**Cap heat press: product brief**

**Who and why**
- Small print shops and club suppliers put transfers on the fronts of caps, a few dozen per order. Flat presses crease the cap. They need a hand-worked bench press made for caps.

**What it must do**
- Take transfers up to 120 mm across the front and 70 mm high.
- Suit cap fronts curved at 70 to 85 mm radius, up to 5 mm thick.
- Reach 200 °C within 10 minutes, and hold it for pressings of up to 60 s.
- Press with a settable force up to 550 N, with at most 80 N at the handle. Stay shut and stay open without being held.
- Open at least 50°, to keep hands off the hot face.
- Start timing by itself on closing, and sound at the end.

**Limits**
- Bench space 260 mm wide and 420 mm deep, handle swing included, mains lead excluded.
- Height at most 550 mm with the handle up.
- At most 15 kg; used without bolting down.
- Survive 2,000 N between the pressing faces without lasting bend, because users set the pressure too high.
- 100 pressings a day for five years, no lubrication, dusty indoor workshop.

**Electrical**
- 230 V, detachable lead with standard C13 connector.
- All exposed metal earthed; protection against overheating that doesn't rely on the controller.

**Business**
- 2,000 a year.
- Factory cost at most €150; tooling at most €30,000 in all.

**Who makes it**
- We are a general metalworking firm with machining, fabrication, presswork, finishing and assembly. Regular suppliers cover castings, forgings, extrusions, plastics, rubber, springs, heating elements and controls.

**Design reasoning**

**Force from a short handle**

I start with the force. The head's centre has to sit well in front of any rear pivot, so that a cap and its brim have room; I take 189 mm. A plain lever giving 550 N there from an 80 N hand would be 550 × 189 / 80 = 1,300 mm long, in a space 420 mm deep. The handle needs a mechanism whose leverage rises as the press shuts.

A head that swings sideways would give the best access. But a 100 mm deep head on a 189 mm radius, turned through 90°, reaches 239 mm from the centre line, and I have 130 mm. So the head hinges upward on an arm, driven by a toggle.

The toggle has four pins. Lever and arm turn in a column, at 247 and 160 mm above the deck. The lever is 108.4 mm long between pins and the links are 71.1 mm. Near dead centre the head's remaining travel is about 340φ² mm, with φ the lever's angle in radians. With a pad that gives 1 mm at 600 N, the worst effort comes about 1.8° before dead centre: 400 N at the head, 13:1 leverage to a grip 274 mm from the pivot, about 31 N. With friction and balance I estimate 50 N, to be measured.

The knee goes 2.2° past straight and the lever lands on a stop screw in the arm. That loses only 0.08 mm of squeeze, and the pad's reaction keeps the press shut, so I need no latch.

Two springs behind the column balance the head. Each is stretched 75 mm at 1.25 N/mm, or 93 N; at 54 mm from the pivot the pair gives 10 Nm. Wave washers at the knee add some drag. Pivots run dry in PTFE-lined steel bushes, which suits the dust and the ban on oil.

**Setting the pressure without tilting the head**

Adjustable links would be simple, but they change the arm's closed angle. For 5 mm work that is 5/189 rad, or 1.5°, which is 2.2 mm over an 82 mm platen: more than the pad gives. Instead an M10 screw runs in the arm and pushes the head down, so the arm always closes level. A flange catches the screw's collar to lift the head, and an M5 guide bolt sliding in the arm stops the head turning. The screw goes up 12.3 mm from the bare-pad setting.

The knob must pass between the cranked handle bars in mid-stroke, so it is only 40 mm across.

**A hollow that fits the cap**

The lower form carries a pad of 85 mm radius, 120 mm wide and 80 mm long. Round the curve that is 133 mm. The platen's hollow is R86, so it nests with a 1 mm cap between. The pad is 6 mm silicone sponge under a 2.5 mm solid skin: the sponge gives, the skin takes the wear. The sponge is rated for 230 °C.

Form and platen both have a constant section, so both are aluminium extrusions, sawn and drilled. A cast platen with a cast-in element would also work, but €30,000 over three years is €5 a press, and I would rather not put a casting mould into that. Two extrusion dies and moulds for pad, knob and grip are the main shaped tools.

**Heat**

The platen weighs about 0.94 kg. Heating it by 180 K takes 0.94 × 0.9 × 180 = 152 kJ: about 5 minutes at 500 W before losses, and over 10 minutes at 250 W. I fit two 250 W cartridge heaters in reamed bores. They draw 2.2 A, behind a 4 A fuse in the inlet.

The controller, with timer and buzzer, drives a solid-state relay. A 260 °C thermal cut-out on the platen sits in series with the heaters and opens if the relay sticks. A microswitch worked by the arm starts the timer. These are all bought, as are the thermocouple, rocker switch, glands and fasteners.

Stainless spacers 8 mm long and glass felt separate the platen from its steel cover and carrier plate. A cover 22 mm deep all round would leave the lower 41 mm of the platen's left and right sides bare, where hands lay the cap. So its side walls reach down 62 mm, to within 1 mm of the platen's lower edge, and the felt is folded down inside them. They start level with the platen's front face, behind the brim.

**A frame that carries more than the hand can give**

I size for 2,450 N, above the brief's 2,000 N. The force goes up through platen, carrier, screw, arm, links, lever and column, and back through the base to the post. The links carry 2,450 × 189/157 / sin 27.6° = 6.4 kN.

A cast C-frame would need patterns and machining. Laser-cut plate and stock tube need no pattern and little machining beyond reaming, so the frame is a weldment: two 5 mm cheeks, a 35 mm square post, and a 50 × 20 × 3 mm tube under the deck between them. That tube, taken alone, sees 2,450 × 169 mm at the column's front edge, about 190 MPa in S355. The arm is solid 30 × 20 mm bar, because it has to hold the screw's thread and the cross bores.

The red housing is 1.2 mm sheet, folded and powder coated, and carries no pressing force. Its two towers leave a 72 mm slot for the column, springs and leads.

**Putting it together**

Raw cut edges would nick hands and leads, so all sheet is deburred before folding. Weld the frame and the lever, ream their pivot bores in line, then coat with the bores masked. Press in bushes; fit feet, form and pad. Build the head, with the screw trapped on the carrier and run into the arm before the carrier goes onto the platen. A key from below holds the screw while knob and jam nut are tightened. Set the housing on loosely, slide in the pivot pins, then add grip, links and springs. Partitions, wiring and rear cover come last, followed by stop-screw setting, earth test and a trial transfer.

**Against the brief**

- Transfer area: met, 133 × 80 mm. Closing is vertical, so 1 mm of squeeze at the crown is only about 0.75 mm at the edge of a 120 mm transfer.
- Cap radius: met at 85 mm, the flattest caps. Tighter ones are spread a little over the form, which is to be tested down to 70 mm.
- Thickness: travel met. Full-width 5 mm work touches at the sides first and needs 7.8 of the 12.3 mm. The crown is then still 1.8 mm open, more than the pad gives at 600 N, so the pressure there must be worked out, then tested on caps, and the R86 hollow opened out if it is too low; full-width 10 mm work would not fit.
- 200 °C in 10 minutes: to be tested; about 5 minutes before losses. Holding it through 60 s pressings isn't shown yet, and is to be measured at the platen's face with caps in the press.
- 550 N with 80 N at the handle: to be tested; estimated 50 N to close at 620 N, and as much to unlock.
- Stays shut and open: shut by geometry; the spring balance when open is to be tested and trimmed.
- Opening of 50°: **missed, 31°**. The platen's lowest rear edge then stands 55 mm above the pad. At 50°, with the screw right up, the knob would be inside the lever, and the grip would pass 550 mm. The toggle must be laid out afresh for 50°, clear of the knob and below 550 mm, with its springs rebalanced and the head's leads lengthened.
- Timing: met, by arm switch and buzzer.
- Bench space: width met, 230 mm; about 376 mm deep through the swing as drawn. Height: 485 mm as drawn. Depth and height are to be checked again on the new toggle.
- Mass: estimated 14.4 kg, 2 kg of it ballast, which leaves 0.6 kg for the new toggle, earth leads and end guards; to be weighed.
- Unbolted use: to be tested. Without ballast the front feet would lift at an estimated 55 N of upward pull, close to the unlocking force. So two steel blocks, 2 kg together, are welded under the deck, centred 100 mm behind its front edge: 2 × 9.81 × 230 / 327 = 14 N more, so the feet lift at 69 N. The other hand can steady the base, or the front feet's M5 threads can take bench screws.
- 2,000 N: met by calculation in the members as drawn, to be worked again for the new toggle, with the welds to be proof-loaded. At 2,450 N the 42CrMo4 pins, turned from quenched and tempered bar, see at most about 590 MPa, at the groove of the arm's pivot pin with the load spread evenly along the arm, against a yield of about 900 MPa, and the carrier 180 MPa against 355 MPa. The hot platen has the least margin: 25 MPa against roughly 35 MPa at 225 °C.
- Five years' duty: to be tested, bushes and flexing leads above all.
- Mains and overheating: C14 inlet and cut-out provided; a bought 10 A mains lead with a C13 connector must be packed with each press, and isn't in the model yet; the cut-out is to be tested.
- Earthing: **missed for the arm, lever, handle and links**. Base, housing sheets, heater cover and platen have earth terminals, but the arm, lever, handle and links run in PTFE-lined bushes and have none. Flexible earth leads must join base, arm, links and lever; their runs have to be worked out with the new toggle. The carrier's screws would all bear on paint, so one screw's seat is masked before coating, and that screw bonds the plate to the platen.
- Cost and tooling: not costed; both must be, against €150 a press and €30,000 of tools, before release. Stock tube, laser-cut sheet, extrusions and bought controls serve them.

Other weak spots: the knob clears the handle bars by only about 1 mm with the screw right up, by estimate; the new toggle must widen that gap. The platen's front and rear ends are bare and hot below the heater cover. They need guards that clear the brim and the crown, and the shape of these has to be found on real caps.

The new toggle, its earth leads and the end guards are not in the model that follows, and all of them hold up release. Next:

1. Work out the new toggle and its earth leads, keeping its unlocking pull well under 69 N.
2. Find the end guards' shape on caps.
3. Draw all the altered parts.
4. Measure foot lift, earth path and the cover's heat.

design.py (build123d, millimetres) builds the pieces and their assembly, and ends with product, the parts list, where each made piece names the folder of its shop programs. Part 1 of 2:

FILE: design.py
"""Manual clamshell cap heat press, 230 V 500 W, with a toggle lever. Drawn closed."""
from math import acos, atan2, cos, degrees, dist, radians, sin, tan

from build123d import *


# y runs back from the base's front edge; heights are above the deck, the base's top face.
PITCH = {3: 0.5, 4: 0.7, 5: 0.8, 8: 1.25, 10: 1.5, 12: 1.5}
CLEAR = {3: 3.4, 4: 4.5, 5: 5.5, 8: 8.2}
SEAM = 0.3
FLOAT_D = 5.5  # holes that leave room to line up the housing and to set the timer switch

# Frame
BASE_W, BASE_L, BASE_H, BASE_T, BASE_R = 230, 350, 20, 2.5, 2
TUBE_W, TUBE_H, TUBE_WALL, TUBE_R = 30, 20, 2.5, 3.5
RAIL_L, RAIL_Y, FOOT_X = 190, (40, 330), 82  # rails and feet under the base
FOOT_D, FOOT_H, FOOT_WEB = 24, 10, 4
BALLAST_W, BALLAST_L, BALLAST_X = 70, 90, 67  # blocks behind the front rail keep the front feet down
RIVET_D, RIVET_L, RIVET_HEAD, RIVET_ROOM = 7, 10, 1, 12  # M5 rivet nuts in the rails
SPINE_W, SPINE_WALL, SPINE_R, VENT_D = 50, 3, 4, 4  # spine between post and column
SPINE_L = RAIL_Y[1] - RAIL_Y[0] - TUBE_W
DECK = FOOT_H + RIVET_HEAD + TUBE_H + BASE_T
PLATE_T = 5
CHEEK_W, CHEEK_H, CHEEK_GAP = 40, 257, 35
HEEL, HEEL_H, HEEL_RISE = 38, 192, 12  # the cheeks widen to the rear
POST_W, POST_H, POST_R = 35, 62.5, 3
HEAD_Y = 78

# Toggle: (y, height) of the four pins. Closed, lever and link are bent 2.2 degrees past straight, which one hand can undo.
PIVOT_Y, LEVER_H, ARM_H = 267, 247, 160
LEVER_PIVOT, ARM_PIVOT, KNEE, TOE = (PIVOT_Y, LEVER_H), (PIVOT_Y, ARM_H), (173, 193), (110, ARM_H)
ARM_OPEN = 31  # the arm's buffer meets the cross rod before the lever's nose meets the knob
PIVOT_BORE, PIVOT_SEAT = 10, 12  # flush pins; bushes ISO 3547 in the cheeks
PIVOT_GROOVE, ARM_SCREW_L, LEVER_SCREW_L = (8.5, 6), 6, 16  # a set screw stands in each pin's groove
PIVOT_L = CHEEK_GAP + 2 * PLATE_T
PIN_SPAN, PIN_END, PIN_THREAD = 45, 15, 8
PIN_BORE, PIN_SEAT, BUSH_L, PIN_PLAY, PIN_PLAIN = 12, 14, 8, 0.06, 3.5  # bushes ISO 3547 at knee and toe
WASHER_T, SPACER_D, SPACER_BORE, SPACER_L, SIDE_PLAY = 2, 18, 12.2, 7, 0.25  # behind the links
SHIM_T, WAVE_T, WAVE_FREE = 1.5, 0.3, 1.4  # wave washers rub at the knee and damp the handle
LINK_W, ROD_D, ROD_AHEAD = 19, 10, 13
LEVER_TAIL, LEVER_NOSE, LEVER_MITRE, CAP_INSET = 13, 11.5, 30, 1
BAR_W, BAR_EYE, BAR_L, BAR_DROP, CRANK_FROM, CRANK_TO = 18, 20, 171, 6.5, 51, 103
GRIP_L, GRIP_D, GRIP_COLLAR, GRIP_NECK, GRIP_BELLY = 90, 32, 17, 27, 29.5
CORE_D, CORE_THREAD = 16, 13  # inside the grip
ARM_NOSE, ARM_TAIL, ARM_R = 202, 36, 2
STOP_AHEAD, STOP_D, STOP_L, STOP_HEAD, STOP_DOME = 79, 8, 30, (14, 4.4), 4  # the stop screw sets how far the knee passes centre
BUFFER_D, BUFFER_H, BUFFER_SEAT = 20, 4, (20.5, 1)  # on the arm, under the cross rod
HORN_EYE, HORN_EAR, HORN_PITCH, HORN_THREAD = (52, 45), 15, 19, 11  # the raised eyes gain leverage as the springs shorten
EYE_D, EYE_BORE, EYE_H, EYE_L = 14, 8, 12, 23  # spring posts
SPRING_D, SPRING_WIRE, SPRING_COILS, SPRING_FREE, HOOK_SAG = 23, 2.4, 31, 113, 2.8

# Form and head; the platen's sizes are from the crown of its hollow
PAD_W, PAD_L, PAD_H, PAD_R = 120, 80, 32, 85
PAD_T, CUSHION_T, PAD_SQUEEZE = 2.5, 6, 1  # a silicone skin over sponge, which gives 1 mm under 600 N
CLOTH_T = 1  # the hollow nests on the pad with a cap between
FORM_W, FORM_L, FORM_WALL, FORM_RIB, FORM_SCREW_X, FORM_THREAD = 106, 74, 4.5, 10, 28, 11  # under the pad
PLATEN_W, PLATEN_L, PLATEN_R, PLATEN_DROP, PLATEN_TOP = 152, 82, PAD_R + CLOTH_T, 34.5, 19
CHANNEL_W, CHANNEL_FLOOR, CHANNEL_THREAD = 58, 12, 8  # wiring channel
HEATER_D, HEATER_L, HEATER_X, HEATER_H, HEATER_BORE = 10, 70, 42, 9, 75
CUTOUT_AT, CUTOUT_PITCH, BLOCK_AT = (-18, -12), 24, (17, 8)
SENSOR_AT, HEAD_EARTH_AT, HOOD_EARTH_AT = (18, -25), (-18, 22), (0, 22)
CORNER_PITCH, CORNER_THREAD = (140, 67), 12.5
STANDOFF_D, STANDOFF_L = 8, 8  # inside the heater cover
HOOD_W, HOOD_L, HOOD_H = 173, 100, 22
SKIRT_H = 62  # the cover's side walls reach down beside the platen, behind the brim
GUARD_W, GUARD_H, GUARD_LIP = 124, 27, 8  # the cover's rear wall folds in under the heaters' leads
GLAND_D, GLAND_HOLE, GLAND_X, GLAND_DROP = 12, 12.4, 11, 12  # M12 cable glands at the rear of the head
CARRIER_W, CARRIER_L, CARRIER_T, GUIDE_Y, GUIDE_L = 167, 96, 6, 43, 60
FLANGE_D, FLANGE_H, FLANGE_BORE, FLANGE_PCD, FLANGE_CBORE, FLANGE_LAND = 40, 7.5, 10.2, 27, 7.5, 3.5
SPINDLE_D, SPINDLE_L, SPINDLE_PLAIN = 10, 70, 6.5
COLLAR_D, COLLAR_H, RECESS_D, RECESS_H = 16, 3, 16.5, 3.2  # inside the flange
SOCKET_AF, SOCKET_H, PILOT_D, PILOT_H = 5.1, 4, 5.2, 6  # a 5 mm ISO 2936 key in the foot holds the screw while knob and nut are tightened
KEY_HOLE = 7  # the key's way through the carrier
KNOB_D, KNOB_H, KNOB_RIM, LOBES, SCALLOP_D, SCALLOP_R = 40, 27, 22.5, 7, 14, 23.5  # small and low enough to pass between the handle bars with the screw right up
HUB_D, HUB_H, HUB_TAPER, NUT_H = 22, 11, 5, 8.4
INSERT_AF, INSERT_L, INSERT_GRIP = 13, 18, 13

# Housing; its y is from its own front face
SHEET_T = 1.2
BEND = 2 * SHEET_T
CASE_W, CASE_L, CASE_H, CASE_KNEE, CASE_TOP = 228, 147, 254, 138, 70
SLOT_W, SLOT_H, RIM, RIM_PLAY, LIP = 72, 47, 10, 0.5, 16
TOWER_X = (CASE_W + SLOT_W) / 4
PANEL_W, PANEL_L, PANEL_UP, PANEL_CUT, PANEL_DEEP = 61, 77, 68, (57, 73), 45
SWITCH_UP, SWITCH_CUT = 79, (22, 28)  # standard cut-out of a two-pole 25 x 31 rocker
INLET_H, INLET_CUT = 80, (27.5, 31.5)  # standard cut-out of a fused IEC C14 inlet
LIP_HOLE, CLINCH_D, STUD_D = 8.5, 5.4, 4  # M4 clinch nuts and earth studs
WALL_FEET, WALL_SCREWS, COVER_FOOT = (35, 95), (30, 200), 70
GROMMET_D, CROSSING_AT, TIMER_LEAD_AT, WALL_GLAND_AT = 14, (28, 26), (92, 225), (33, 60)
VENT_L, VENT_W, VENT_PITCH, VENT_COUNT, VENT_H = 44, 4, 10, 6, (40, 205)
RELAY_X, RELAY_Y, RELAY_PITCH = 73.5, 76, 48
BASE_EARTH_Y, WALL_EARTH_Y, EARTH_H, SHELL_EARTH_X = 30, 120, 120, 55
TIMER_AT, TIMER_HOLES, TIMER_W, PLUNGER_Y, PLUNGER_TRAVEL = (20, 19.5), ((-11.1, -5.1), (11.1, 5.1)), 10, 9, 1.5


def slope(low, high):
    return degrees(atan2(high[1] - low[1], high[0] - low[0]))


LEVER_L, LEVER_SLOPE = dist(KNEE, LEVER_PIVOT), slope(KNEE, LEVER_PIVOT)
LINK_L, LINK_SLOPE = dist(TOE, KNEE), slope(TOE, KNEE)
TOE_AHEAD, SPINDLE_AHEAD = PIVOT_Y - TOE[0], PIVOT_Y - HEAD_Y
BUFFER_TOP = TUBE_H / 2 - BUFFER_SEAT[1] + BUFFER_H
ROD_H = ARM_H + (BUFFER_TOP + ROD_D / 2) / cos(radians(ARM_OPEN)) + ROD_AHEAD * tan(radians(ARM_OPEN))
BUFFER_AHEAD = ROD_AHEAD * cos(radians(ARM_OPEN)) + (ROD_H - ARM_H) * sin(radians(ARM_OPEN))
SPRING_X = TUBE_W / 2 + BASE_R + BASE_T / 2
FORM_R = PAD_R - PAD_T - CUSHION_T
CROWN = POST_H + BASE_T + PAD_H - PAD_SQUEEZE
HOOD_TOP = PLATEN_TOP + STANDOFF_L + SHEET_T
CARRIER_TOP = HOOD_TOP + CARRIER_T
CASE_Y = BASE_L - CASE_L
CASE_SIDE = [(0, 0), (0, CASE_KNEE), (CASE_L - CASE_TOP, CASE_H), (CASE_L, CASE_H)]
CASE_SLOPE = slope(*CASE_SIDE[1:3])
DESK = Plane((0, 0, CASE_KNEE), (1, 0, 0), (0, -sin(radians(CASE_SLOPE)), cos(radians(CASE_SLOPE))))
SHELL_FEET = [(x, LIP_HOLE) for x in (-TOWER_X, TOWER_X)]
WALL_X = SLOT_W / 2 - SEAM - SHEET_T
COVER_X = CASE_W / 2 - SHEET_T - RIM_PLAY
WALL_SCREW_X, COVER_FOOT_X = WALL_X + LIP_HOLE, COVER_X - LIP_HOLE
COVER_SCREWS = [(s * WALL_SCREW_X, h) for s in (-1, 1) for h in WALL_SCREWS] + [(s * TOWER_X, CASE_H - LIP_HOLE) for s in (-1, 1)]
CASE_FEET = SHELL_FEET + [(s * WALL_SCREW_X, y) for s in (-1, 1) for y in WALL_FEET]
RELAY_SCREWS = [(RELAY_X, RELAY_Y + s * RELAY_PITCH / 2) for s in (-1, 1)]
BASE_NUTS = [(x, CASE_Y + y) for x, y in CASE_FEET + RELAY_SCREWS + [(TOWER_X, BASE_EARTH_Y)]]
BASE_HOLES = [(s * COVER_FOOT_X, CASE_Y + COVER_FOOT) for s in (-1, 1)]
TIMER_SCREWS = [(TIMER_AT[0] + y, ARM_H + TIMER_AT[1] + h) for y, h in TIMER_HOLES]
CORNERS = [(x * CORNER_PITCH[0] / 2, y * CORNER_PITCH[1] / 2) for x in (-1, 1) for y in (-1, 1)]
CUTOUT_SCREWS = [(CUTOUT_AT[0], CUTOUT_AT[1] + s * CUTOUT_PITCH / 2) for s in (-1, 1)]
FLANGE_SCREWS = [(FLANGE_PCD / 2 * cos(radians(a)), FLANGE_PCD / 2 * sin(radians(a))) for a in (30, 150, 270)]
UP = (Align.CENTER, Align.CENTER, Align.MIN)
DOWN = (Align.CENTER, Align.CENTER, Align.MAX)


def tapped(d, depth):
    """A blind thread with the room that its tap needs."""
    Hole(d / 2, depth)
    Hole((d - PITCH[d]) / 2, depth + 2 * PITCH[d])


def turned(*profile):
    """A round body about z from its half section, (radius, z)."""
    with BuildPart() as body:
        with BuildSketch(Plane.XZ):
            Polygon(*profile, align=None)
        revolve(axis=Axis.Z)
    return body.part


def tube(w, h, wall, r, length):
    """Rectangular tube along z."""
    with BuildPart() as body:
        with BuildSketch():
            RectangleRounded(w, h, r)
            RectangleRounded(w - 2 * wall, h - 2 * wall, r - wall, mode=Mode.SUBTRACT)
        extrude(amount=length)
    return body.part


def folded(points, t, r):
    """The section of a sheet whose left face follows the points, with bends of inside radius r."""
    with BuildSketch() as section:
        with BuildLine() as path:
            Polyline(*points)
            middle = path.wire().offset_2d(t / 2, Kind.INTERSECTION, Side.RIGHT, closed=False)
        with BuildLine(mode=Mode.PRIVATE) as rounded:
            FilletPolyline(*[tuple(v) for v in middle.vertices().sort_by(middle)], radius=r + t / 2)
        trace(rounded.line, t)
    return section.sketch


def flange(at, out, to, length, depth, t=SHEET_T, r=SHEET_T, ears=0, mitres=(0, 0)):
    """A square bend and its wall. It leaves the outer face at `at`, heading `out`, and turns toward `to`."""
    plane, half = Plane(at, out, Vector(out).cross(Vector(to))), length / 2 + ears
    low, high = ((depth - r - t) * tan(radians(m)) for m in mitres)
    with BuildPart() as bent:
        with BuildSketch(plane), Locations((0, r + t)):
            Circle(r + t)
            Circle(r, mode=Mode.SUBTRACT)
            Rectangle(r + t, r + t, align=(Align.MIN, Align.MAX), mode=Mode.INTERSECT)
        extrude(amount=length / 2, both=True)
        if depth > r + t:
            with BuildSketch(Plane(plane.from_local_coords((r, 0, 0)), to, out)):
                Polygon((r + t, -half), (depth, low - half), (depth, half - high), (r + t, half), align=None)
            extrude(amount=t)
    return bent.part


def tray(w, length, h, t, r):
    """A sheet with four edges turned down; the side walls close the corners."""
    flat_w, flat_l = w - 2 * (r + t), length - 2 * (r + t)
    with BuildPart() as sheet:
        Box(flat_w, flat_l, t, align=DOWN)
        for s in (-1, 1):
            add(flange((s * flat_w / 2, 0, 0), (s, 0, 0), (0, 0, -1), flat_l, h, t, r, ears=r + t - SEAM))
            add(flange((0, s * flat_l / 2, 0), (0, s, 0), (0, 0, -1), flat_w, h, t, r, ears=r - SEAM))
    return sheet.part


def case_inside(gap, rear, floor):
    """The housing's side outline, `gap` inside its skin."""
    knee, top = (gap * tan(radians(a / 2)) for a in (90 - CASE_SLOPE, CASE_SLOPE))
    return [(gap, floor), (rear, floor), (rear, CASE_H - gap), (CASE_L - CASE_TOP + top, CASE_H - gap), (gap, CASE_KNEE - knee)]


# ---- Frame


def make_base():
    with BuildPart() as base:
        with Locations((0, BASE_L / 2)):
            add(tray(BASE_W, BASE_L, BASE_H, BASE_T, BASE_R))
        with Locations(*BASE_NUTS):
            Hole(CLINCH_D / 2)
        with Locations(*BASE_HOLES):
            Hole(FLOAT_D / 2)
        with Locations((-SPRING_X, RAIL_Y[1]), (SPRING_X, RAIL_Y[1])):
            Hole(RIVET_ROOM / 2)
    return base.part


def make_spine():
    with BuildPart() as spine:
        with Locations(Rot(90, 0, 0) * Pos(0, 0, -SPINE_L / 2)):
            add(tube(SPINE_W, TUBE_H, SPINE_WALL, SPINE_R, SPINE_L))
        Hole(VENT_D / 2)
    return spine.part


def make_rail():
    """Holes for the feet below and for the spring posts above; the front rail leaves the upper two empty."""
    with BuildPart() as rail:
        with Locations(Plane.YZ.offset(-RAIL_L / 2)):
            add(tube(TUBE_W, TUBE_H, TUBE_WALL, TUBE_R, RAIL_L))
        with Locations(Plane.XY.offset(TUBE_H / 2)), GridLocations(2 * SPRING_X, 0, 2, 1):
            Hole(RIVET_D / 2, TUBE_WALL)
        with Locations(Plane.YX.offset(TUBE_H / 2)), GridLocations(0, 2 * FOOT_X, 1, 2):
            Hole(RIVET_D / 2, TUBE_WALL)
    return rail.part


def make_ballast():
    """Sawn from flat bar, as high as the rails; its top lies against the deck."""
    with BuildPart() as block:
        Box(BALLAST_W, BALLAST_L, TUBE_H, align=DOWN)
    return block.part


def make_cheek():
    half = CHEEK_W / 2
    with BuildPart() as cheek:
        with BuildSketch() as outline:
            Polygon((-half, 0), (HEEL, 0), (HEEL, HEEL_H), (half, HEEL_H + HEEL_RISE), (half, CHEEK_H), (-half, CHEEK_H), align=None)
            fillet(outline.vertices().filter_by(lambda v: v.Y > 0), 3)
        extrude(amount=PLATE_T)
        with Locations((0, LEVER_H), (0, ARM_H)):
            Hole(PIVOT_SEAT / 2)
        with Locations(*TIMER_SCREWS):
            Hole(FLOAT_D / 2)
    return cheek.part


def make_cross_rod():
    with BuildPart() as rod:
        Cylinder(ROD_D / 2, CHEEK_GAP)
    return rod.part


def make_post():
    return tube(POST_W, POST_W, TUBE_WALL, POST_R, POST_H)


def make_post_plate():
    with BuildPart() as plate:
        with BuildSketch():
            RectangleRounded(PAD_W, PAD_L, 1)
            Circle(VENT_D / 2, mode=Mode.SUBTRACT)
            with GridLocations(2 * FORM_SCREW_X, 0, 2, 1):
                Circle(CLEAR[5] / 2, mode=Mode.SUBTRACT)
        extrude(amount=BASE_T)
    return plate.part


def segment(radius, width):
    """A section of the form, concentric with the pad's face."""
    with BuildSketch() as section:
        with Locations((0, PAD_H - PAD_R)):
            Circle(radius)
        Rectangle(width, PAD_H + 1, align=(Align.CENTER, Align.MIN), mode=Mode.INTERSECT)
    return section.sketch


def form_section():
    with BuildSketch() as voids:
        add(segment(FORM_R - FORM_WALL, FORM_W))
        Rectangle(FORM_W, 2 * FORM_WALL, mode=Mode.SUBTRACT)
        Rectangle(FORM_WALL, 2 * PAD_H, mode=Mode.SUBTRACT)
        with GridLocations(2 * FORM_SCREW_X, 0, 2, 1):
            Rectangle(FORM_RIB, 2 * PAD_H, mode=Mode.SUBTRACT)
        fillet(voids.vertices(), 1.5)
    with BuildSketch() as section:
        add(segment(FORM_R, FORM_W))
        fillet(section.vertices().filter_by(lambda v: abs(v.X) > 1), 0.5)
        add(voids.sketch, mode=Mode.SUBTRACT)
    return section.sketch


def make_form():
    with BuildPart() as form:
        with BuildSketch(Plane.XZ):
            add(form_section())
        extrude(amount=FORM_L / 2, both=True)
        with Locations(Rot(180, 0, 0)), GridLocations(2 * FORM_SCREW_X, 0, 2, 1):
            tapped(5, FORM_THREAD)
    return form.part


def make_pad():
    """A silicone cap over the cushion and the whole form."""
    with BuildPart() as pad:
        with BuildSketch(Plane.XZ):
            add(segment(PAD_R, PAD_W))
        extrude(amount=PAD_L / 2, both=True)
        with BuildSketch(Plane.XZ):
            add(segment(PAD_R - PAD_T, PAD_W - 2 * PAD_T))
        extrude(amount=FORM_L / 2, both=True, mode=Mode.SUBTRACT)
    return pad.part


# ---- Toggle


def make_arm():
    """Origin on the pivot; the nose points to -y."""
    with BuildPart() as arm:
        with BuildSketch(Plane.XZ.offset(-ARM_TAIL)):
            RectangleRounded(TUBE_W, TUBE_H, ARM_R)
        extrude(amount=ARM_TAIL + ARM_NOSE)
        with Locations(Plane.YZ):
            Hole(PIVOT_BORE / 2)
            with Locations((-TOE_AHEAD, 0)):
                Hole(PIN_SEAT / 2)
        with Locations((0, -SPINDLE_AHEAD)):
            Hole(SPINDLE_D / 2)
        with Locations((0, GUIDE_Y - SPINDLE_AHEAD)):
            Hole(CLEAR[5] / 2)
        with Locations((0, -STOP_AHEAD)):
            Hole(STOP_D / 2)
        with Locations((0, 0, TUBE_H / 2)):
            Hole(5 / 2, TUBE_H / 2)
            with Locations((0, -BUFFER_AHEAD)):
                Hole(BUFFER_SEAT[0] / 2, BUFFER_SEAT[1])
        with Locations(Plane.ZX.offset(ARM_TAIL)), GridLocations(0, HORN_PITCH, 1, 2):
            tapped(5, HORN_THREAD)
    return arm.part


def make_spring_horn():
    """Origin on the arm's pivot. It stands up from the tail's end, with an ear folded back for each spring."""
    (y, h), root = HORN_EYE, ARM_TAIL + BASE_R + BASE_T
    with BuildPart() as horn:
        with BuildSketch(Plane.XZ.offset(-ARM_TAIL)):
            with Locations((0, -TUBE_H / 2)):
                Rectangle(TUBE_W, TUBE_H / 2 + h + HORN_EAR, align=(Align.CENTER, Align.MIN))
            with GridLocations(HORN_PITCH, 0, 2, 1):
                Circle(CLEAR[5] / 2, mode=Mode.SUBTRACT)
        extrude(amount=-BASE_T)
        for s in (-1, 1):
            add(flange((s * TUBE_W / 2, ARM_TAIL, h + HORN_EAR / 2), (s, 0, 0), (0, 1, 0), HORN_EAR, BASE_R + BASE_T, BASE_T, BASE_R))
            with BuildSketch(Plane.YZ.offset(s * SPRING_X)):
                Polygon((root, h), (y + EYE_D / 2, h), (y, h + HORN_EAR), (root, h + HORN_EAR), align=None)
                with Locations(HORN_EYE):
                    Circle(EYE_D / 2)
                    Circle(EYE_BORE / 2, mode=Mode.SUBTRACT)
            extrude(amount=BASE_T / 2, both=True)
    return horn.part


def make_lever():
    """Origin on the pivot; the mitred nose points to -y and clears the knob when the press is open."""
    with BuildPart() as lever:
        with Locations(Plane.XZ.offset(-LEVER_TAIL)):
            add(tube(TUBE_W, TUBE_H, TUBE_WALL, TUBE_R, 2 * LEVER_L))
        split(bisect_by=Plane((0, -LEVER_L - LEVER_NOSE, 0), z_dir=(0, cos(radians(LEVER_MITRE)), sin(radians(LEVER_MITRE)))))
        with Locations(Plane.YZ):
            Hole(PIVOT_BORE / 2)
            with Locations((-LEVER_L, 0)):
                Hole(PIN_SEAT / 2)
    return lever.part

def make_lever_cap():
    """Tapped for the set screw that holds the pivot pin."""
    with BuildPart() as cap:
        with BuildSketch():
            RectangleRounded(TUBE_W - 2 * CAP_INSET, TUBE_H - 2 * CAP_INSET, TUBE_R - CAP_INSET)
        extrude(amount=PLATE_T)
        Hole(5 / 2)
    return cap.part


def make_handle_bar():
    """Origin on the knee pin, on the face that is welded to the lever; it runs along x and is cranked to +z."""
    crank = (GRIP_L - TUBE_W) / 2
    with BuildPart() as bar:
        with BuildSketch(Plane.XZ):
            add(folded([(BAR_L + BAR_W, crank), (CRANK_TO, crank), (CRANK_FROM, 0), (-BAR_EYE, 0)], PLATE_T, PLATE_T))
        extrude(amount=BAR_EYE, both=True)
        with BuildSketch():
            SlotCenterPoint((BAR_L / 2, 0), (BAR_L, 0), BAR_W)
            Circle(BAR_EYE / 2)
        extrude(amount=crank + PLATE_T, mode=Mode.INTERSECT)
        Hole(PIN_SEAT / 2)
        with Locations((BAR_L, 0)):
            Hole(CLEAR[5] / 2)
    return bar.part


def make_link():
    with BuildPart() as link:
        with BuildSketch():
            SlotCenterToCenter(LINK_L, LINK_W)
            with GridLocations(LINK_L, 0, 2, 1):
                Circle(CLEAR[PIN_THREAD] / 2, mode=Mode.SUBTRACT)
        extrude(amount=PLATE_T)
    return link.part

def make_link_pin():
    """The nuts clamp the links to its shoulders; its middle runs in the bushes of the lever or the arm."""
    with BuildPart() as pin:
        Cylinder((PIN_BORE - PIN_PLAY) / 2, PIN_SPAN)
        chamfer(pin.edges().filter_by(GeomType.CIRCLE), 0.3)
        Cylinder(PIN_THREAD / 2, PIN_SPAN + 2 * PIN_END)
        ends = pin.faces().sort_by(Axis.Z)
        chamfer(ends[0].edges() + ends[-1].edges(), 0.8)
    return pin.part


def make_pivot_pin():
    """It turns with the arm or the lever, whose set screw stands in its groove."""
    groove_d, groove_w = PIVOT_GROOVE
    with BuildPart() as pin:
        Cylinder((PIVOT_BORE - PIN_PLAY) / 2, PIVOT_L)
        chamfer(pin.edges().filter_by(GeomType.CIRCLE), 0.5)
        Cylinder(PIVOT_BORE / 2, groove_w, mode=Mode.SUBTRACT)
        Cylinder(groove_d / 2, groove_w)
    return pin.part


def ring(outer, bore, length):
    with BuildPart() as body:
        Cylinder(outer / 2, length, align=UP)
        Hole(bore / 2)
    return body.part


def make_link_spacer():
    return ring(SPACER_D, SPACER_BORE, SPACER_L)


def make_grip_core():
    with BuildPart() as core:
        Cylinder(CORE_D / 2, GRIP_L)
        chamfer(core.edges().filter_by(GeomType.CIRCLE), 0.5)
        with Locations(Plane.XY.offset(GRIP_L / 2), Plane.YX.offset(GRIP_L / 2)):
            tapped(5, CORE_THREAD)
    return core.part


def make_grip():
    end, neck = GRIP_L / 2, GRIP_L / 2 - GRIP_COLLAR
    with BuildPart() as grip:
        with BuildSketch(Plane.XZ) as section:
            with BuildLine():
                side = [(GRIP_NECK / 2, neck - 3), (GRIP_D / 2, neck), (GRIP_D / 2, end), (CORE_D / 2, end)]
                Polyline(*side, *[(r, -z) for r, z in reversed(side)])
                ThreePointArc((GRIP_NECK / 2, 3 - neck), (GRIP_BELLY / 2, 0), side[0])
            make_face()
            fillet(section.vertices().filter_by(lambda v: v.X > CORE_D / 2 + 1), 3)
        revolve(axis=Axis.Z)
    return grip.part


def make_spring():
    return ring(SPRING_D, SPRING_D - 2 * SPRING_WIRE, SPRING_L)


# ---- Heated head


def platen_section():
    with BuildSketch() as section:
        with Locations((0, -PLATEN_DROP)):
            Rectangle(PLATEN_W, PLATEN_DROP + PLATEN_TOP, align=(Align.CENTER, Align.MIN))
        with Locations((0, -PLATEN_R)):
            Circle(PLATEN_R, mode=Mode.SUBTRACT)
        with Locations((0, CHANNEL_FLOOR)):
            RectangleRounded(CHANNEL_W, PLATEN_TOP, 2, align=(Align.CENTER, Align.MIN), mode=Mode.SUBTRACT)
        fillet(section.vertices().filter_by(lambda v: not 1 - PLATEN_DROP < v.Y < PLATEN_TOP - 1), 0.5)
    return section.sketch


def make_platen():
    with BuildPart() as platen:
        with BuildSketch(Plane.XZ):
            add(platen_section())
        extrude(amount=PLATEN_L / 2, both=True)
        with Locations(Plane.ZX.offset(PLATEN_L / 2)), Locations((HEATER_H, -HEATER_X), (HEATER_H, HEATER_X)):
            Hole(HEATER_D / 2, HEATER_BORE)
        with Locations((0, 0, PLATEN_TOP)):
            with Locations(*CORNERS):
                tapped(5, CORNER_THREAD)
            with GridLocations(2 * HEATER_X, 0, 2, 1):
                Hole(4 / 2, PLATEN_TOP - HEATER_H)
        with Locations((0, 0, CHANNEL_FLOOR)):
            with Locations(*CUTOUT_SCREWS, BLOCK_AT):
                tapped(3, CHANNEL_THREAD)
            with Locations(SENSOR_AT, HEAD_EARTH_AT):
                tapped(4, CHANNEL_THREAD)
    return platen.part


def make_standoff():
    return ring(STANDOFF_D, CLEAR[5], STANDOFF_L)


def make_heater_cover():
    with BuildPart() as cover:
        add(tray(HOOD_W, HOOD_L, HOOD_H, SHEET_T, SHEET_T))
        with Locations((0, 0, -HOOD_H)), GridLocations(HOOD_W - SHEET_T, 0, 2, 1):
            Box(SHEET_T, PLATEN_L, SKIRT_H - HOOD_H, align=DOWN)
        with Locations((0, (HOOD_L - SHEET_T) / 2, -HOOD_H)):
            Box(GUARD_W, SHEET_T, GUARD_H - HOOD_H - BEND, align=DOWN)
        add(flange((0, HOOD_L / 2, BEND - GUARD_H), (0, 0, -1), (0, -1, 0), GUARD_W, GUARD_LIP))
        with Locations(*CORNERS):
            Hole(CLEAR[5] / 2)
        with Locations(HOOD_EARTH_AT):
            Hole(STUD_D / 2)
        with Locations(Plane.ZX.offset(HOOD_L / 2)), Locations((-GLAND_DROP, -GLAND_X), (-GLAND_DROP, GLAND_X)):
            Hole(GLAND_HOLE / 2, SHEET_T)
    return cover.part


def make_carrier():
    with BuildPart() as carrier:
        with BuildSketch():
            RectangleRounded(CARRIER_W, CARRIER_L, 1)
            Circle(KEY_HOLE / 2, mode=Mode.SUBTRACT)
        extrude(amount=CARRIER_T)
        with Locations(*CORNERS):
            Hole(CLEAR[5] / 2)
        with Locations(*FLANGE_SCREWS):
            Hole(4 / 2)
        with Locations((0, GUIDE_Y)):
            Hole(5 / 2)
    return carrier.part


def make_flange():
    with BuildPart() as disc:
        Cylinder(FLANGE_D / 2, FLANGE_H, align=UP)
        chamfer(disc.edges().filter_by(GeomType.CIRCLE), 0.4)
        Hole(FLANGE_BORE / 2)
        Cylinder(RECESS_D / 2, RECESS_H, align=UP, mode=Mode.SUBTRACT)
        with Locations(*[(x, y, FLANGE_H) for x, y in FLANGE_SCREWS]):
            CounterBoreHole(CLEAR[4] / 2, FLANGE_CBORE / 2, FLANGE_H - FLANGE_LAND)
    return disc.part


def make_pressure_screw():
    with BuildPart() as spindle:
        Cylinder(COLLAR_D / 2, COLLAR_H, align=UP)
        Cylinder(SPINDLE_D / 2, SPINDLE_L, align=UP)
        chamfer(spindle.faces().sort_by(Axis.Z)[-1].edges(), 1)
        Cylinder(PILOT_D / 2, PILOT_H, align=UP, mode=Mode.SUBTRACT)
        with BuildSketch():
            RegularPolygon(SOCKET_AF / 2, 6, major_radius=False)
        extrude(amount=SOCKET_H, mode=Mode.SUBTRACT)
    return spindle.part


def make_knob():
    with BuildPart() as knob:
        with BuildSketch(Plane.XY.offset(HUB_H)) as star:
            Circle(KNOB_D / 2)
            with PolarLocations(SCALLOP_R, LOBES, 180 / LOBES):
                Circle(SCALLOP_D / 2, mode=Mode.SUBTRACT)
            fillet(star.vertices().filter_by(lambda v: abs(v.Y) > 0.1), 2.5)
        extrude(amount=KNOB_H - HUB_H + 1, taper=1.5)
        with BuildSketch(Plane.XZ):
            with BuildLine():
                dome = TangentArc((0, KNOB_H), (KNOB_D / 2 + 1, KNOB_RIM), tangent=(1, 0))
                Polyline(dome @ 1, (KNOB_D / 2 + 1, 0), (0, 0), dome @ 0)
            make_face()
        revolve(axis=Axis.Z, mode=Mode.INTERSECT)
        Cone(HUB_D / 2, HUB_D / 2 + HUB_H * tan(radians(HUB_TAPER)), HUB_H, align=UP)
        with Locations((0, 0, HUB_H)), PolarLocations(KNOB_D / 2 - 5, LOBES):  # lobes cored from below
            Cone(2.25, 1.75, 8, align=UP, mode=Mode.SUBTRACT)
        add(insert_blank(), mode=Mode.SUBTRACT)
    return knob.part


# ---- Housing


def make_housing():
    """Front, desk and top in one sheet, with a rim folded round both sides."""
    flat, turns = CASE_W - 2 * BEND, (90, 90 - CASE_SLOPE, CASE_SLOPE, 90)
    mitres = (0, turns[1] / 2, turns[2] / 2, 0)
    with BuildPart() as shell:
        with BuildSketch(Plane.YZ):
            add(folded([(LIP, 0), *CASE_SIDE[:3], (CASE_L - SHEET_T, CASE_H), (CASE_L - SHEET_T, CASE_H - LIP)], SHEET_T, SHEET_T))
        extrude(amount=flat / 2, both=True)
        corners = [Vector(0, *p) for p in CASE_SIDE[:3] + [(CASE_L - SHEET_T, CASE_H)]]
        for k in range(3):
            along = (corners[k + 1] - corners[k]).normalized()
            start = corners[k] + along * (BEND * tan(radians(turns[k] / 2)) + SEAM)
            end = corners[k + 1] - along * (BEND * tan(radians(turns[k + 1] / 2)) + SEAM)
            for s in (-1, 1):
                at = (start + end) / 2 + (s * flat / 2, 0, 0)
                add(flange(at, (s, 0, 0), (0, along.Z, -along.Y), (end - start).length, RIM, mitres=mitres[k:k + 2][::s]))
        with Locations((0, 0, SLOT_H)):
            Box(SLOT_W, 3 * CASE_L, CASE_H, align=UP, mode=Mode.SUBTRACT)
        with Locations(*[(s * flat / 2, CASE_L - SHEET_T, CASE_H) for s in (-1, 1)]):
            Box(2 * BEND, 2 * BEND, 3 * LIP, mode=Mode.SUBTRACT)
        with BuildSketch(DESK):
            with Locations((-TOWER_X, PANEL_UP)):
                Rectangle(*PANEL_CUT)
            with Locations((TOWER_X, SWITCH_UP)):
                Rectangle(*SWITCH_CUT)
        extrude(amount=-SHEET_T, mode=Mode.SUBTRACT)
        with Locations(*[(x, y, SHEET_T) for x, y in SHELL_FEET]):
            Hole(FLOAT_D / 2, SHEET_T)
        with Locations(Plane.XZ.offset(BEND - CASE_L)):
            with Locations(*COVER_SCREWS[-2:]):
                Hole(CLINCH_D / 2, SHEET_T)
            with Locations((SHELL_EARTH_X, CASE_H - LIP_HOLE)):
                Hole(STUD_D / 2, SHEET_T)
    return shell.part


def make_right_partition():
    """Shuts the tower off from the slot."""
    rear, x = CASE_L - SHEET_T - BEND, WALL_X
    with BuildPart() as wall:
        with BuildSketch(Plane.YZ.offset(x)):
            Polygon(*case_inside(SHEET_T + SEAM, rear, BEND), align=None)
            for centre, d in ((CROSSING_AT, GROMMET_D), (WALL_GLAND_AT, GLAND_HOLE), ((WALL_EARTH_Y, EARTH_H), STUD_D)):
                with Locations(centre):
                    Circle(d / 2, mode=Mode.SUBTRACT)
        extrude(amount=SHEET_T)
        add(flange((x, sum(WALL_FEET) / 2, BEND), (0, 0, -1), (1, 0, 0), WALL_FEET[1] - WALL_FEET[0] + 2 * LIP, LIP))
        add(flange((x, rear, sum(WALL_SCREWS) / 2), (0, 1, 0), (1, 0, 0), WALL_SCREWS[1] - WALL_SCREWS[0] + 2 * LIP, LIP))
        with Locations(*[(WALL_SCREW_X, y, SHEET_T) for y in WALL_FEET]):
            Hole(FLOAT_D / 2, SHEET_T)
        with Locations(Plane.XZ.offset(BEND - CASE_L)), Locations(*[(WALL_SCREW_X, h) for h in WALL_SCREWS]):
            Hole(CLINCH_D / 2, SHEET_T)
    return wall.part


def make_left_partition():
    with BuildPart() as wall:
        add(make_right_partition().mirror(Plane.YZ))
        with Locations(Plane.YZ.offset(-WALL_X)), Locations(TIMER_LEAD_AT):
            Hole(GROMMET_D / 2, SHEET_T)
    return wall.part


def make_rear_cover():
    """Back and both sides; the sides slide under the housing's rim."""
    x, gap = COVER_X, BEND + SEAM
    with BuildPart() as cover:
        with BuildSketch(Plane.XZ.offset(-CASE_L)):
            with Locations((0, BEND)):
                Rectangle(2 * (x - BEND), CASE_H - SEAM - BEND, align=(Align.CENTER, Align.MIN))
            with Locations(*COVER_SCREWS):
                Circle(FLOAT_D / 2, mode=Mode.SUBTRACT)
            with Locations((TOWER_X, EARTH_H)):
                Circle(STUD_D / 2, mode=Mode.SUBTRACT)
            with Locations((TOWER_X, INLET_H)):
                Rectangle(*INLET_CUT, mode=Mode.SUBTRACT)
            with Locations(*[(s * (TOWER_X + 5), h) for s, h in ((-1, VENT_H[0]), (-1, VENT_H[1]), (1, VENT_H[1]))]):
                with GridLocations(0, VENT_PITCH, 1, VENT_COUNT):
                    SlotOverall(VENT_L, VENT_W, mode=Mode.SUBTRACT)
        extrude(amount=SHEET_T)
        for s in (-1, 1):
            add(flange((s * (x - BEND), CASE_L, (CASE_H - gap + BEND) / 2), (s, 0, 0), (0, -1, 0), CASE_H - gap - BEND, BEND))
            with BuildSketch(Plane.YZ.offset(s * x)):
                Polygon(*case_inside(gap, CASE_L - BEND, BEND), align=None)
            extrude(amount=-s * SHEET_T)
            add(flange((s * x, COVER_FOOT, BEND), (0, 0, -1), (-s, 0, 0), COVER_FOOT, LIP))
            with Locations((s * COVER_FOOT_X, COVER_FOOT, SHEET_T)):
                Hole(CLINCH_D / 2, SHEET_T)
    return cover.part


# ---- Bought parts


def hexagon(af, height):
    with BuildPart() as body:
        with BuildSketch():
            RegularPolygon(af / 2, 6, major_radius=False)
        extrude(amount=height)
        corner, drop = 0.6 * af, 0.06 * af
        add(turned((0, 0), (af / 2, 0), (corner, drop), (corner, height - drop), (af / 2, height), (0, height)), mode=Mode.INTERSECT)
    return body.part


def nut(d, af, height, collar=0):
    with BuildPart() as body:
        add(hexagon(af, height))
        if collar:
            with Locations((0, 0, height)):
                Cone(af / 2 - 0.4, af / 2 - 1.3, collar, align=UP)
        Hole(d / 2)
    return body.part


def screw(d, length, head_d, head_h, dome=0, socket=0):
    """A round head with a hexagon socket, or else a cross recess."""
    with BuildPart() as body:
        Cylinder(head_d / 2, head_h, align=UP)
        fillet(body.edges().sort_by(Axis.Z)[-1], dome or 0.3)
        Cylinder(d / 2, length, align=DOWN)
        with BuildSketch(Plane.XY.offset(head_h)):
            if socket:
                RegularPolygon(socket / 2, 6, major_radius=False)
            else:
                Rectangle(0.9 * d, 0.2 * d)
                Rectangle(0.2 * d, 0.9 * d)
        extrude(amount=-0.55 * head_h, mode=Mode.SUBTRACT)
    return body.part


def insert_nut(d, head_d, head_h, shank_d, shank_l):
    """A clinch or rivet nut: its head on z = 0, its shank down through the sheet."""
    r, head, shank = d / 2, head_d / 2, shank_d / 2
    return turned((r, head_h), (head, head_h), (head, 0), (shank, 0), (shank, -shank_l), (r, -shank_l))


def make_gland(thread_l):
    """Drawn slack; its seal closes on cables of 3 to 6.5."""
    with BuildPart() as gland:
        Cylinder(GLAND_D / 2, thread_l, align=DOWN)
        add(hexagon(15, 3.5))
        add(turned((0, 3.5), (6, 3.5), (6, 5.5), (8.3, 5.5), (8.3, 16), (6, 22), (0, 22)))
        Hole(6.5 / 2)
    return gland.part


def make_foot():
    r, pocket, web = FOOT_D / 2, 5, -FOOT_WEB
    return turned((2.6, 0), (2.6, web), (pocket, web), (pocket, -FOOT_H), (r - 2, -FOOT_H), (r, 0))


def make_wave_washer():
    """Three waves, at their free height."""
    rise = (WAVE_FREE - WAVE_T) / 2
    with BuildPart() as washer:
        with BuildLine(mode=Mode.PRIVATE):
            rims = [Spline([(d / 2 * cos(radians(a)), d / 2 * sin(radians(a)), rise * (1 + cos(radians(3 * a)))) for a in range(0, 360, 15)], periodic=True)
                    for d in (SPACER_BORE, BAR_EYE)]
        extrude(Face.make_surface_from_curves(*[rim.edge() for rim in rims]), WAVE_T, (0, 0, 1))
    return washer.part


def make_cushion():
    """A strip of sheet, laid over the form and tucked into the pad's corners."""
    with BuildPart() as cushion:
        with BuildSketch(Plane.XZ):
            add(segment(PAD_R - PAD_T, PAD_W - 2 * PAD_T))
            add(segment(FORM_R, FORM_W), mode=Mode.SUBTRACT)
        extrude(amount=FORM_L / 2, both=True)
    return cushion.part


def make_buffer():
    return turned((0, 0), (BUFFER_D / 2, 0), (BUFFER_D / 2 - 1.6, -BUFFER_H), (0, -BUFFER_H))


def make_spring_post():
    """Origin in the eye, whose hole lies along x."""
    with BuildPart() as post:
        Cylinder(5 / 2, EYE_L, align=DOWN)
        Cylinder(EYE_D / 2, 4, rotation=(0, 90, 0))
        with Locations(Plane.YZ):
            Hole(EYE_BORE / 2)
    return post.part


def insert_blank():
    with BuildPart() as blank:
        with BuildSketch():
            RegularPolygon(INSERT_AF / 2, 6, major_radius=False)
        extrude(amount=INSERT_L)
        with Locations((0, 0, INSERT_L / 2)):
            add(ring(2 * INSERT_AF, INSERT_AF - 1, 3), mode=Mode.SUBTRACT)
    return blank.part


def make_knob_insert():
    with BuildPart() as insert:
        add(insert_blank())
        Cylinder(SPINDLE_D / 2, INSERT_L - 3, align=UP, mode=Mode.SUBTRACT)
    return insert.part


def make_insulation():
    """Two layers, folded down over the platen's sides. The lower one is slit over the wiring channel, and its tongue is folded down to plug the front end."""
    with BuildPart() as mat:
        Box(CARRIER_W, PLATEN_L, STANDOFF_L, align=UP)
        with GridLocations((CARRIER_W + PLATEN_W) / 2, 0, 2, 1):
            Box((CARRIER_W - PLATEN_W) / 2, PLATEN_L, SKIRT_H - STANDOFF_L - SHEET_T - 2, align=DOWN)
        with Locations(*CORNERS):
            Hole(STANDOFF_D / 2)
        with Locations((0, STANDOFF_L)):
            Box(CHANNEL_W, PLATEN_L, STANDOFF_L / 2, align=UP, mode=Mode.SUBTRACT)
        with BuildSketch(Plane.XZ.offset(PLATEN_L / 2)):
            RectangleRounded(CHANNEL_W, 2 * (PLATEN_TOP - CHANNEL_FLOOR), 2)
        extrude(amount=-STANDOFF_L)
        with BuildSketch(), Locations(HOOD_EARTH_AT):
            SlotCenterPoint((0, 10), (0, 20), 12)
        extrude(amount=STANDOFF_L, mode=Mode.SUBTRACT)
    return mat.part


def make_heater():
    with BuildPart() as heater:
        Cylinder(HEATER_D / 2 - 0.02, HEATER_L, align=DOWN)
        with GridLocations(4, 0, 2, 1):
            Cylinder(1, 4, align=UP)
    return heater.part


def make_cutout():
    with BuildPart() as cutout:
        with BuildSketch():
            SlotCenterToCenter(CUTOUT_PITCH, 7, rotation=90)
            with GridLocations(0, CUTOUT_PITCH, 1, 2):
                Circle(CLEAR[3] / 2, mode=Mode.SUBTRACT)
        extrude(amount=0.8)
        Cylinder(8, 8, align=UP)
        with Locations((0, 0, 8)), GridLocations(9, 0, 2, 1):
            Box(4.8, 8, 0.8, align=UP)
    return cutout.part


def make_terminal_block():
    with BuildPart() as block:
        Box(18, 16, 10, align=UP)
        with Locations((0, 0, 10)):
            CounterBoreHole(CLEAR[3] / 2, 3.1, 5)
    return block.part


def ring_lug(barrel, length):
    """A ring tongue for M4, with its barrel along +y."""
    with BuildPart() as lug:
        with BuildSketch():
            Circle(4)
            Rectangle(barrel, 6, align=(Align.CENTER, Align.MIN))
            Circle(4.3 / 2, mode=Mode.SUBTRACT)
        extrude(amount=0.8)
        with Locations((0, 5.5, barrel / 2)):
            Cylinder(barrel / 2, length, rotation=(-90, 0, 0), align=UP)
    return lug.part


def make_grommet():
    r, bore = GROMMET_D / 2, 5.5
    return turned((bore, -2), (r - 0.5, -2), (r + 0.7, 0), (r, 0), (r, SHEET_T), (r + 2, SHEET_T), (r + 2, SHEET_T + 2), (bore, SHEET_T + 2))

def panel_unit(bezel, cut, thick, deep):
    """A bezel, and a body that clips into the sheet behind it."""
    w, h = cut[0] - 0.4, cut[1] - 0.4
    with BuildPart() as unit:
        with BuildSketch():
            RectangleRounded(*bezel, thick - 0.5)
        extrude(amount=thick)
        chamfer(unit.faces().sort_by(Axis.Z)[-1].edges(), 0.6)
        Box(w, h, deep, align=DOWN)
        with BuildSketch(Plane.YZ):
            Polygon((-h / 2, -7), (h / 2, -7), (h / 2 + 0.8, -SHEET_T), (-h / 2 - 0.8, -SHEET_T), align=None)
        extrude(amount=w / 4, both=True)
    return unit.part


def make_controller():
    with BuildPart() as unit:
        add(panel_unit((PANEL_W, PANEL_L), PANEL_CUT, 3, PANEL_DEEP))
        add(make_display(), mode=Mode.SUBTRACT)
        with BuildSketch(Plane.XY.offset(3)), Locations((0, -28.5)), GridLocations(14, 0, 4, 1):
            RectangleRounded(11, 11.5, 1.5)
        extrude(amount=1)
        with Locations((0, -25, -PANEL_DEEP)), GridLocations(6, 0, 8, 1):
            Box(5, 8, 5, align=DOWN)
    return unit.part


def make_display():
    with BuildPart() as glass:
        with Locations((0, 9, 1.5)):
            Box(50, 40, 1.5, align=UP)
    return glass.part


def make_switch():
    with BuildPart() as body:
        add(panel_unit((25, 31), SWITCH_CUT, 2, 18))
        Box(18.4, 23.4, 14, mode=Mode.SUBTRACT)
        with Locations((0, 0, -18)), GridLocations(11, 12, 2, 2):
            Box(6.3, 0.8, 8, align=DOWN)
    return body.part


def make_rocker():
    with BuildPart() as rocker:
        with BuildSketch(Plane.YZ):
            with BuildLine():
                face = ThreePointArc((-10.5, 2.5), (0, 4), (9, 7.5))
                Polyline(face @ 1, (11, -2), (-10.5, -2), face @ 0)
            make_face()
        extrude(amount=9.1, both=True)
    return rocker.part

def make_inlet():
    with BuildPart() as inlet:
        add(panel_unit((31, 35), INLET_CUT, 2, 20))
        with BuildSketch(Plane.XY.offset(2)) as mouth:
            with Locations((0, 5)):
                Rectangle(24.5, 16.5)
            chamfer(mouth.vertices().group_by(Axis.Y)[-1], 5)
        extrude(amount=-17, mode=Mode.SUBTRACT)
        with Locations((-7, 3, -15), (7, 3, -15), (0, 7, -15)):
            Box(2, 4, 14, align=UP)
        with Locations((0, -10, 2)):
            Box(22, 8, 1, align=UP)
        with Locations((0, 0, -20)), GridLocations(8, 0, 3, 1):
            Box(0.8, 4.8, 8, align=DOWN)
    return inlet.part


def make_relay():
    with BuildPart() as relay:
        Box(44, 58, 23, align=UP)
        with Locations((0, 0, 3)), GridLocations(0, RELAY_PITCH + 2, 1, 2):
            Box(11, 14, 20, align=UP, mode=Mode.SUBTRACT)
        with GridLocations(0, RELAY_PITCH, 1, 2):
            Hole(CLEAR[4] / 2)
        with Locations((0, 0, 23)), GridLocations(28, 44, 2, 2):
            Cylinder(4, 3, align=UP)
    return relay.part


def make_timer_switch():
    """It lies on its side, with the plunger toward -y."""
    with BuildPart() as body:
        Box(28, 16, TIMER_W, align=UP)
        with Locations(*TIMER_HOLES):
            Hole(3.1 / 2)
        with Locations((PLUNGER_Y, -8, TIMER_W / 2)):
            Box(3.2, 9, 4.2, mode=Mode.SUBTRACT)
        with Locations((-17, 0, TIMER_W / 2)), GridLocations(0, 7, 1, 2):
            Box(6, 0.6, 4.8)
    return body.part


def make_plunger():
    with BuildPart() as plunger:
        with Locations((PLUNGER_Y, -7, TIMER_W / 2)):
            Box(3, 5, 4)
        fillet(plunger.edges().filter_by(Axis.Z).group_by(Axis.Y)[0], 1.4)
    return plunger.part


# ---- Places


def at(x, y, h):
    return Pos(x, y, DECK + h)


def point(place, *p):
    return list((place * Pos(*p)).position)


def lever_angle(arm_angle):
    """How far the lever has swung up when the arm has."""
    toe = (PIVOT_Y - TOE_AHEAD * cos(radians(arm_angle)), ARM_H + TOE_AHEAD * sin(radians(arm_angle)))
    reach = dist(toe, LEVER_PIVOT)
    return LEVER_SLOPE - slope(toe, LEVER_PIVOT) + degrees(acos((LEVER_L**2 + reach**2 - LINK_L**2) / (2 * LEVER_L * reach)))


SIDE = {1: Rot(0, 90, 0), -1: Rot(0, -90, 0)}  # z points out to that side
ON_EDGE, FLIP, FRONT, REAR = Plane.YZ.location, Rot(180, 0, 0), Rot(90, 0, 0), Rot(-90, 0, 180)
ARM, KNEE_PIN, TOE_PIN = at(0, *ARM_PIVOT), at(0, *KNEE), at(0, *TOE)
LEVER = at(0, *LEVER_PIVOT) * Rot(LEVER_SLOPE, 0, 0)
BARS = KNEE_PIN * Rot(BAR_DROP, 0, 0)
GRIP = BARS * Pos(0, -BAR_L, 0)
LINKS = at(0, (KNEE[0] + TOE[0]) / 2, (KNEE[1] + TOE[1]) / 2) * Rot(LINK_SLOPE, 0, 0)
FORM = at(0, HEAD_Y, POST_H + BASE_T)
HEAD = at(0, HEAD_Y, CROWN)
CHANNEL, CARRIER = HEAD * Pos(0, 0, CHANNEL_FLOOR), HEAD * Pos(0, 0, CARRIER_TOP)
KNOB = CARRIER * Pos(0, 0, SPINDLE_L - INSERT_GRIP)
HEATERS = [HEAD * Pos(s * HEATER_X, PLATEN_L / 2 - 3, HEATER_H) * Rot(-90, 0, 0) for s in (-1, 1)]
HEAD_GLANDS = {s: HEAD * Pos(s * GLAND_X, HOOD_L / 2, HOOD_TOP - GLAND_DROP) * REAR for s in (-1, 1)}
CASE = at(0, CASE_Y, 0)
PANEL, SWITCH = CASE * DESK.location * Pos(-TOWER_X, PANEL_UP), CASE * DESK.location * Pos(TOWER_X, SWITCH_UP)
INLET, RELAY = CASE * Pos(TOWER_X, CASE_L, INLET_H) * REAR, CASE * Pos(RELAY_X, RELAY_Y)
WALL_GLANDS = {s: CASE * Pos(s * (WALL_X + SHEET_T), *WALL_GLAND_AT) * SIDE[s] for s in (-1, 1)}
CROSSING = {s: CASE * Pos(s * WALL_X, *CROSSING_AT) * SIDE[s] for s in (-1, 1)}
TIMER_GROMMET = CASE * Pos(-WALL_X, *TIMER_LEAD_AT) * SIDE[-1]
EARTHS = {  # the bare seat of each ring terminal: five on studs, two under screws
    "hood": HEAD * Pos(*HOOD_EARTH_AT, HOOD_TOP - SHEET_T) * Rot(0, 180, 0),
    "housing": CASE * Pos(SHELL_EARTH_X, CASE_L - BEND, CASE_H - LIP_HOLE) * FRONT * Rot(0, 0, 180),
    "left": CASE * Pos(-WALL_X - SHEET_T, WALL_EARTH_Y, EARTH_H) * SIDE[-1] * Rot(0, 0, 180),
    "right": CASE * Pos(WALL_X + SHEET_T, WALL_EARTH_Y, EARTH_H) * SIDE[1] * Rot(0, 0, 180),
    "cover": CASE * Pos(TOWER_X, CASE_L - SHEET_T, EARTH_H) * FRONT,
    "base": CASE * Pos(TOWER_X, BASE_EARTH_Y) * Rot(0, 0, 90),
    "platen": CHANNEL * Pos(*HEAD_EARTH_AT)}
TIMER = ARM * Pos(-CHEEK_GAP / 2, *TIMER_AT) * ON_EDGE
DOME_H = LEVER_H - (STOP_AHEAD + STOP_HEAD[0] / 2 - STOP_DOME) * tan(radians(LEVER_SLOPE)) - (TUBE_H / 2 + STOP_DOME) / cos(radians(LEVER_SLOPE))
STOP = at(0, PIVOT_Y - STOP_AHEAD, DOME_H + STOP_DOME - STOP_HEAD[1])
HOOK_LOW, HOOK_HIGH = (RAIL_Y[1], EYE_H + HOOK_SAG), (PIVOT_Y + HORN_EYE[0], ARM_H + HORN_EYE[1] - HOOK_SAG)
SPRING_L = dist(HOOK_LOW, HOOK_HIGH)

if __name__ == "__main__":
    cheek, rail, ballast, bar, link, pin = make_cheek(), make_rail(), make_ballast(), make_handle_bar(), make_link(), make_link_pin()
    spacer, standoff, spring, post, foot = make_link_spacer(), make_standoff(), make_spring(), make_spring_post(), make_foot()
    heater, grommet, lug, pivot = make_heater(), make_grommet(), ring_lug(3.5, 7), make_pivot_pin()
    head_gland, tower_gland = make_gland(6), make_gland(8)
    rivet_nut, clinch_nut, stud = insert_nut(5, 10, RIVET_HEAD, RIVET_D, RIVET_L), insert_nut(4, 7.9, 2, CLINCH_D, 0.9), Cylinder(STUD_D / 2, 8, align=UP)
    gland_nut, toothed_washer, timer_washer = nut(GLAND_D, 15, 3), ring(8, 4.3, 0.8), ring(9, 3.2, 0.8)
    pivot_washer, knee_washer, wave_washer = ring(20, 10.5, WASHER_T), ring(BAR_EYE, SPACER_BORE, SHIM_T), make_wave_washer()
    pivot_bush, link_bush = ring(PIVOT_SEAT, PIVOT_BORE, PLATE_T), ring(PIN_SEAT, PIN_BORE, BUSH_L)
    lock_nut, nut_m5, nut_m4, nut_m3 = nut(8, 13, 6.8, 2.4), nut(5, 8, 4.7), nut(4, 7, 3.2), nut(3, 5.5, 2.4, 1.6)
    cap_12, cap_16, cap_m4 = screw(5, 12, 8.5, 5, socket=4), screw(5, 16, 8.5, 5, socket=4), screw(4, 8, 7, 4, socket=3)
    button_25, button_16, button_12 = (screw(5, length, 9.5, 2.75, 2.5, 3) for length in (25, 16, 12))
    pan_m4, pan_m3, pan_m4_long = screw(4, 6, 8, 3.1, 1.5), screw(3, 6, 5.6, 2.4, 1.2), screw(4, 8, 8, 3.1, 1.5)
    timer_screw, set_screw = screw(3, 25, 5.6, 2.4, 1.2), Cylinder(2, 5, align=DOWN)
    sides, under = (-1, 1), -BASE_T - TUBE_H / 2
    feet = [Pos(s * FOOT_X, y, FOOT_H) for y in RAIL_Y for s in sides]
    anchors = [at(s * SPRING_X, RAIL_Y[1], -BASE_T) for s in sides]
    earths = list(EARTHS.values())

    assembly = Compound(children=[
        at(0, 0, 0) * make_base(),  # Base-1
        at(0, sum(RAIL_Y) / 2, under) * make_spine(),  # Spine-1
        *[at(0, y, under) * rail for y in RAIL_Y],  # Rail
        *[at(s * BALLAST_X, RAIL_Y[0] + (TUBE_W + BALLAST_L) / 2, -BASE_T) * ballast for s in sides],  # Ballast
        *[place * Pos(0, 0, RIVET_HEAD) * FLIP * rivet_nut for place in feet],  # Rivet nut
        *[place * rivet_nut for place in anchors],  # Rivet nut
        *[place * foot for place in feet],  # Foot
        *[place * Pos(0, 0, -FOOT_WEB) * FLIP * cap_16 for place in feet],  # Foot screw
        *[at(x, PIVOT_Y, 0) * ON_EDGE * cheek for x in (-CHEEK_GAP / 2 - PLATE_T, CHEEK_GAP / 2)],  # Cheek
        at(0, PIVOT_Y - ROD_AHEAD, ROD_H) * SIDE[1] * make_cross_rod(),  # Cross rod-1
        at(0, HEAD_Y, 0) * make_post(),  # Post-1
        at(0, HEAD_Y, POST_H) * make_post_plate(),  # Post plate-1
        FORM * make_form(),  # Form-1
        FORM * make_cushion(),  # Cushion-1
        FORM * make_pad(),  # Pad-1
        *[FORM * Pos(s * FORM_SCREW_X, 0, -BASE_T) * FLIP * cap_12 for s in sides],  # Form screw
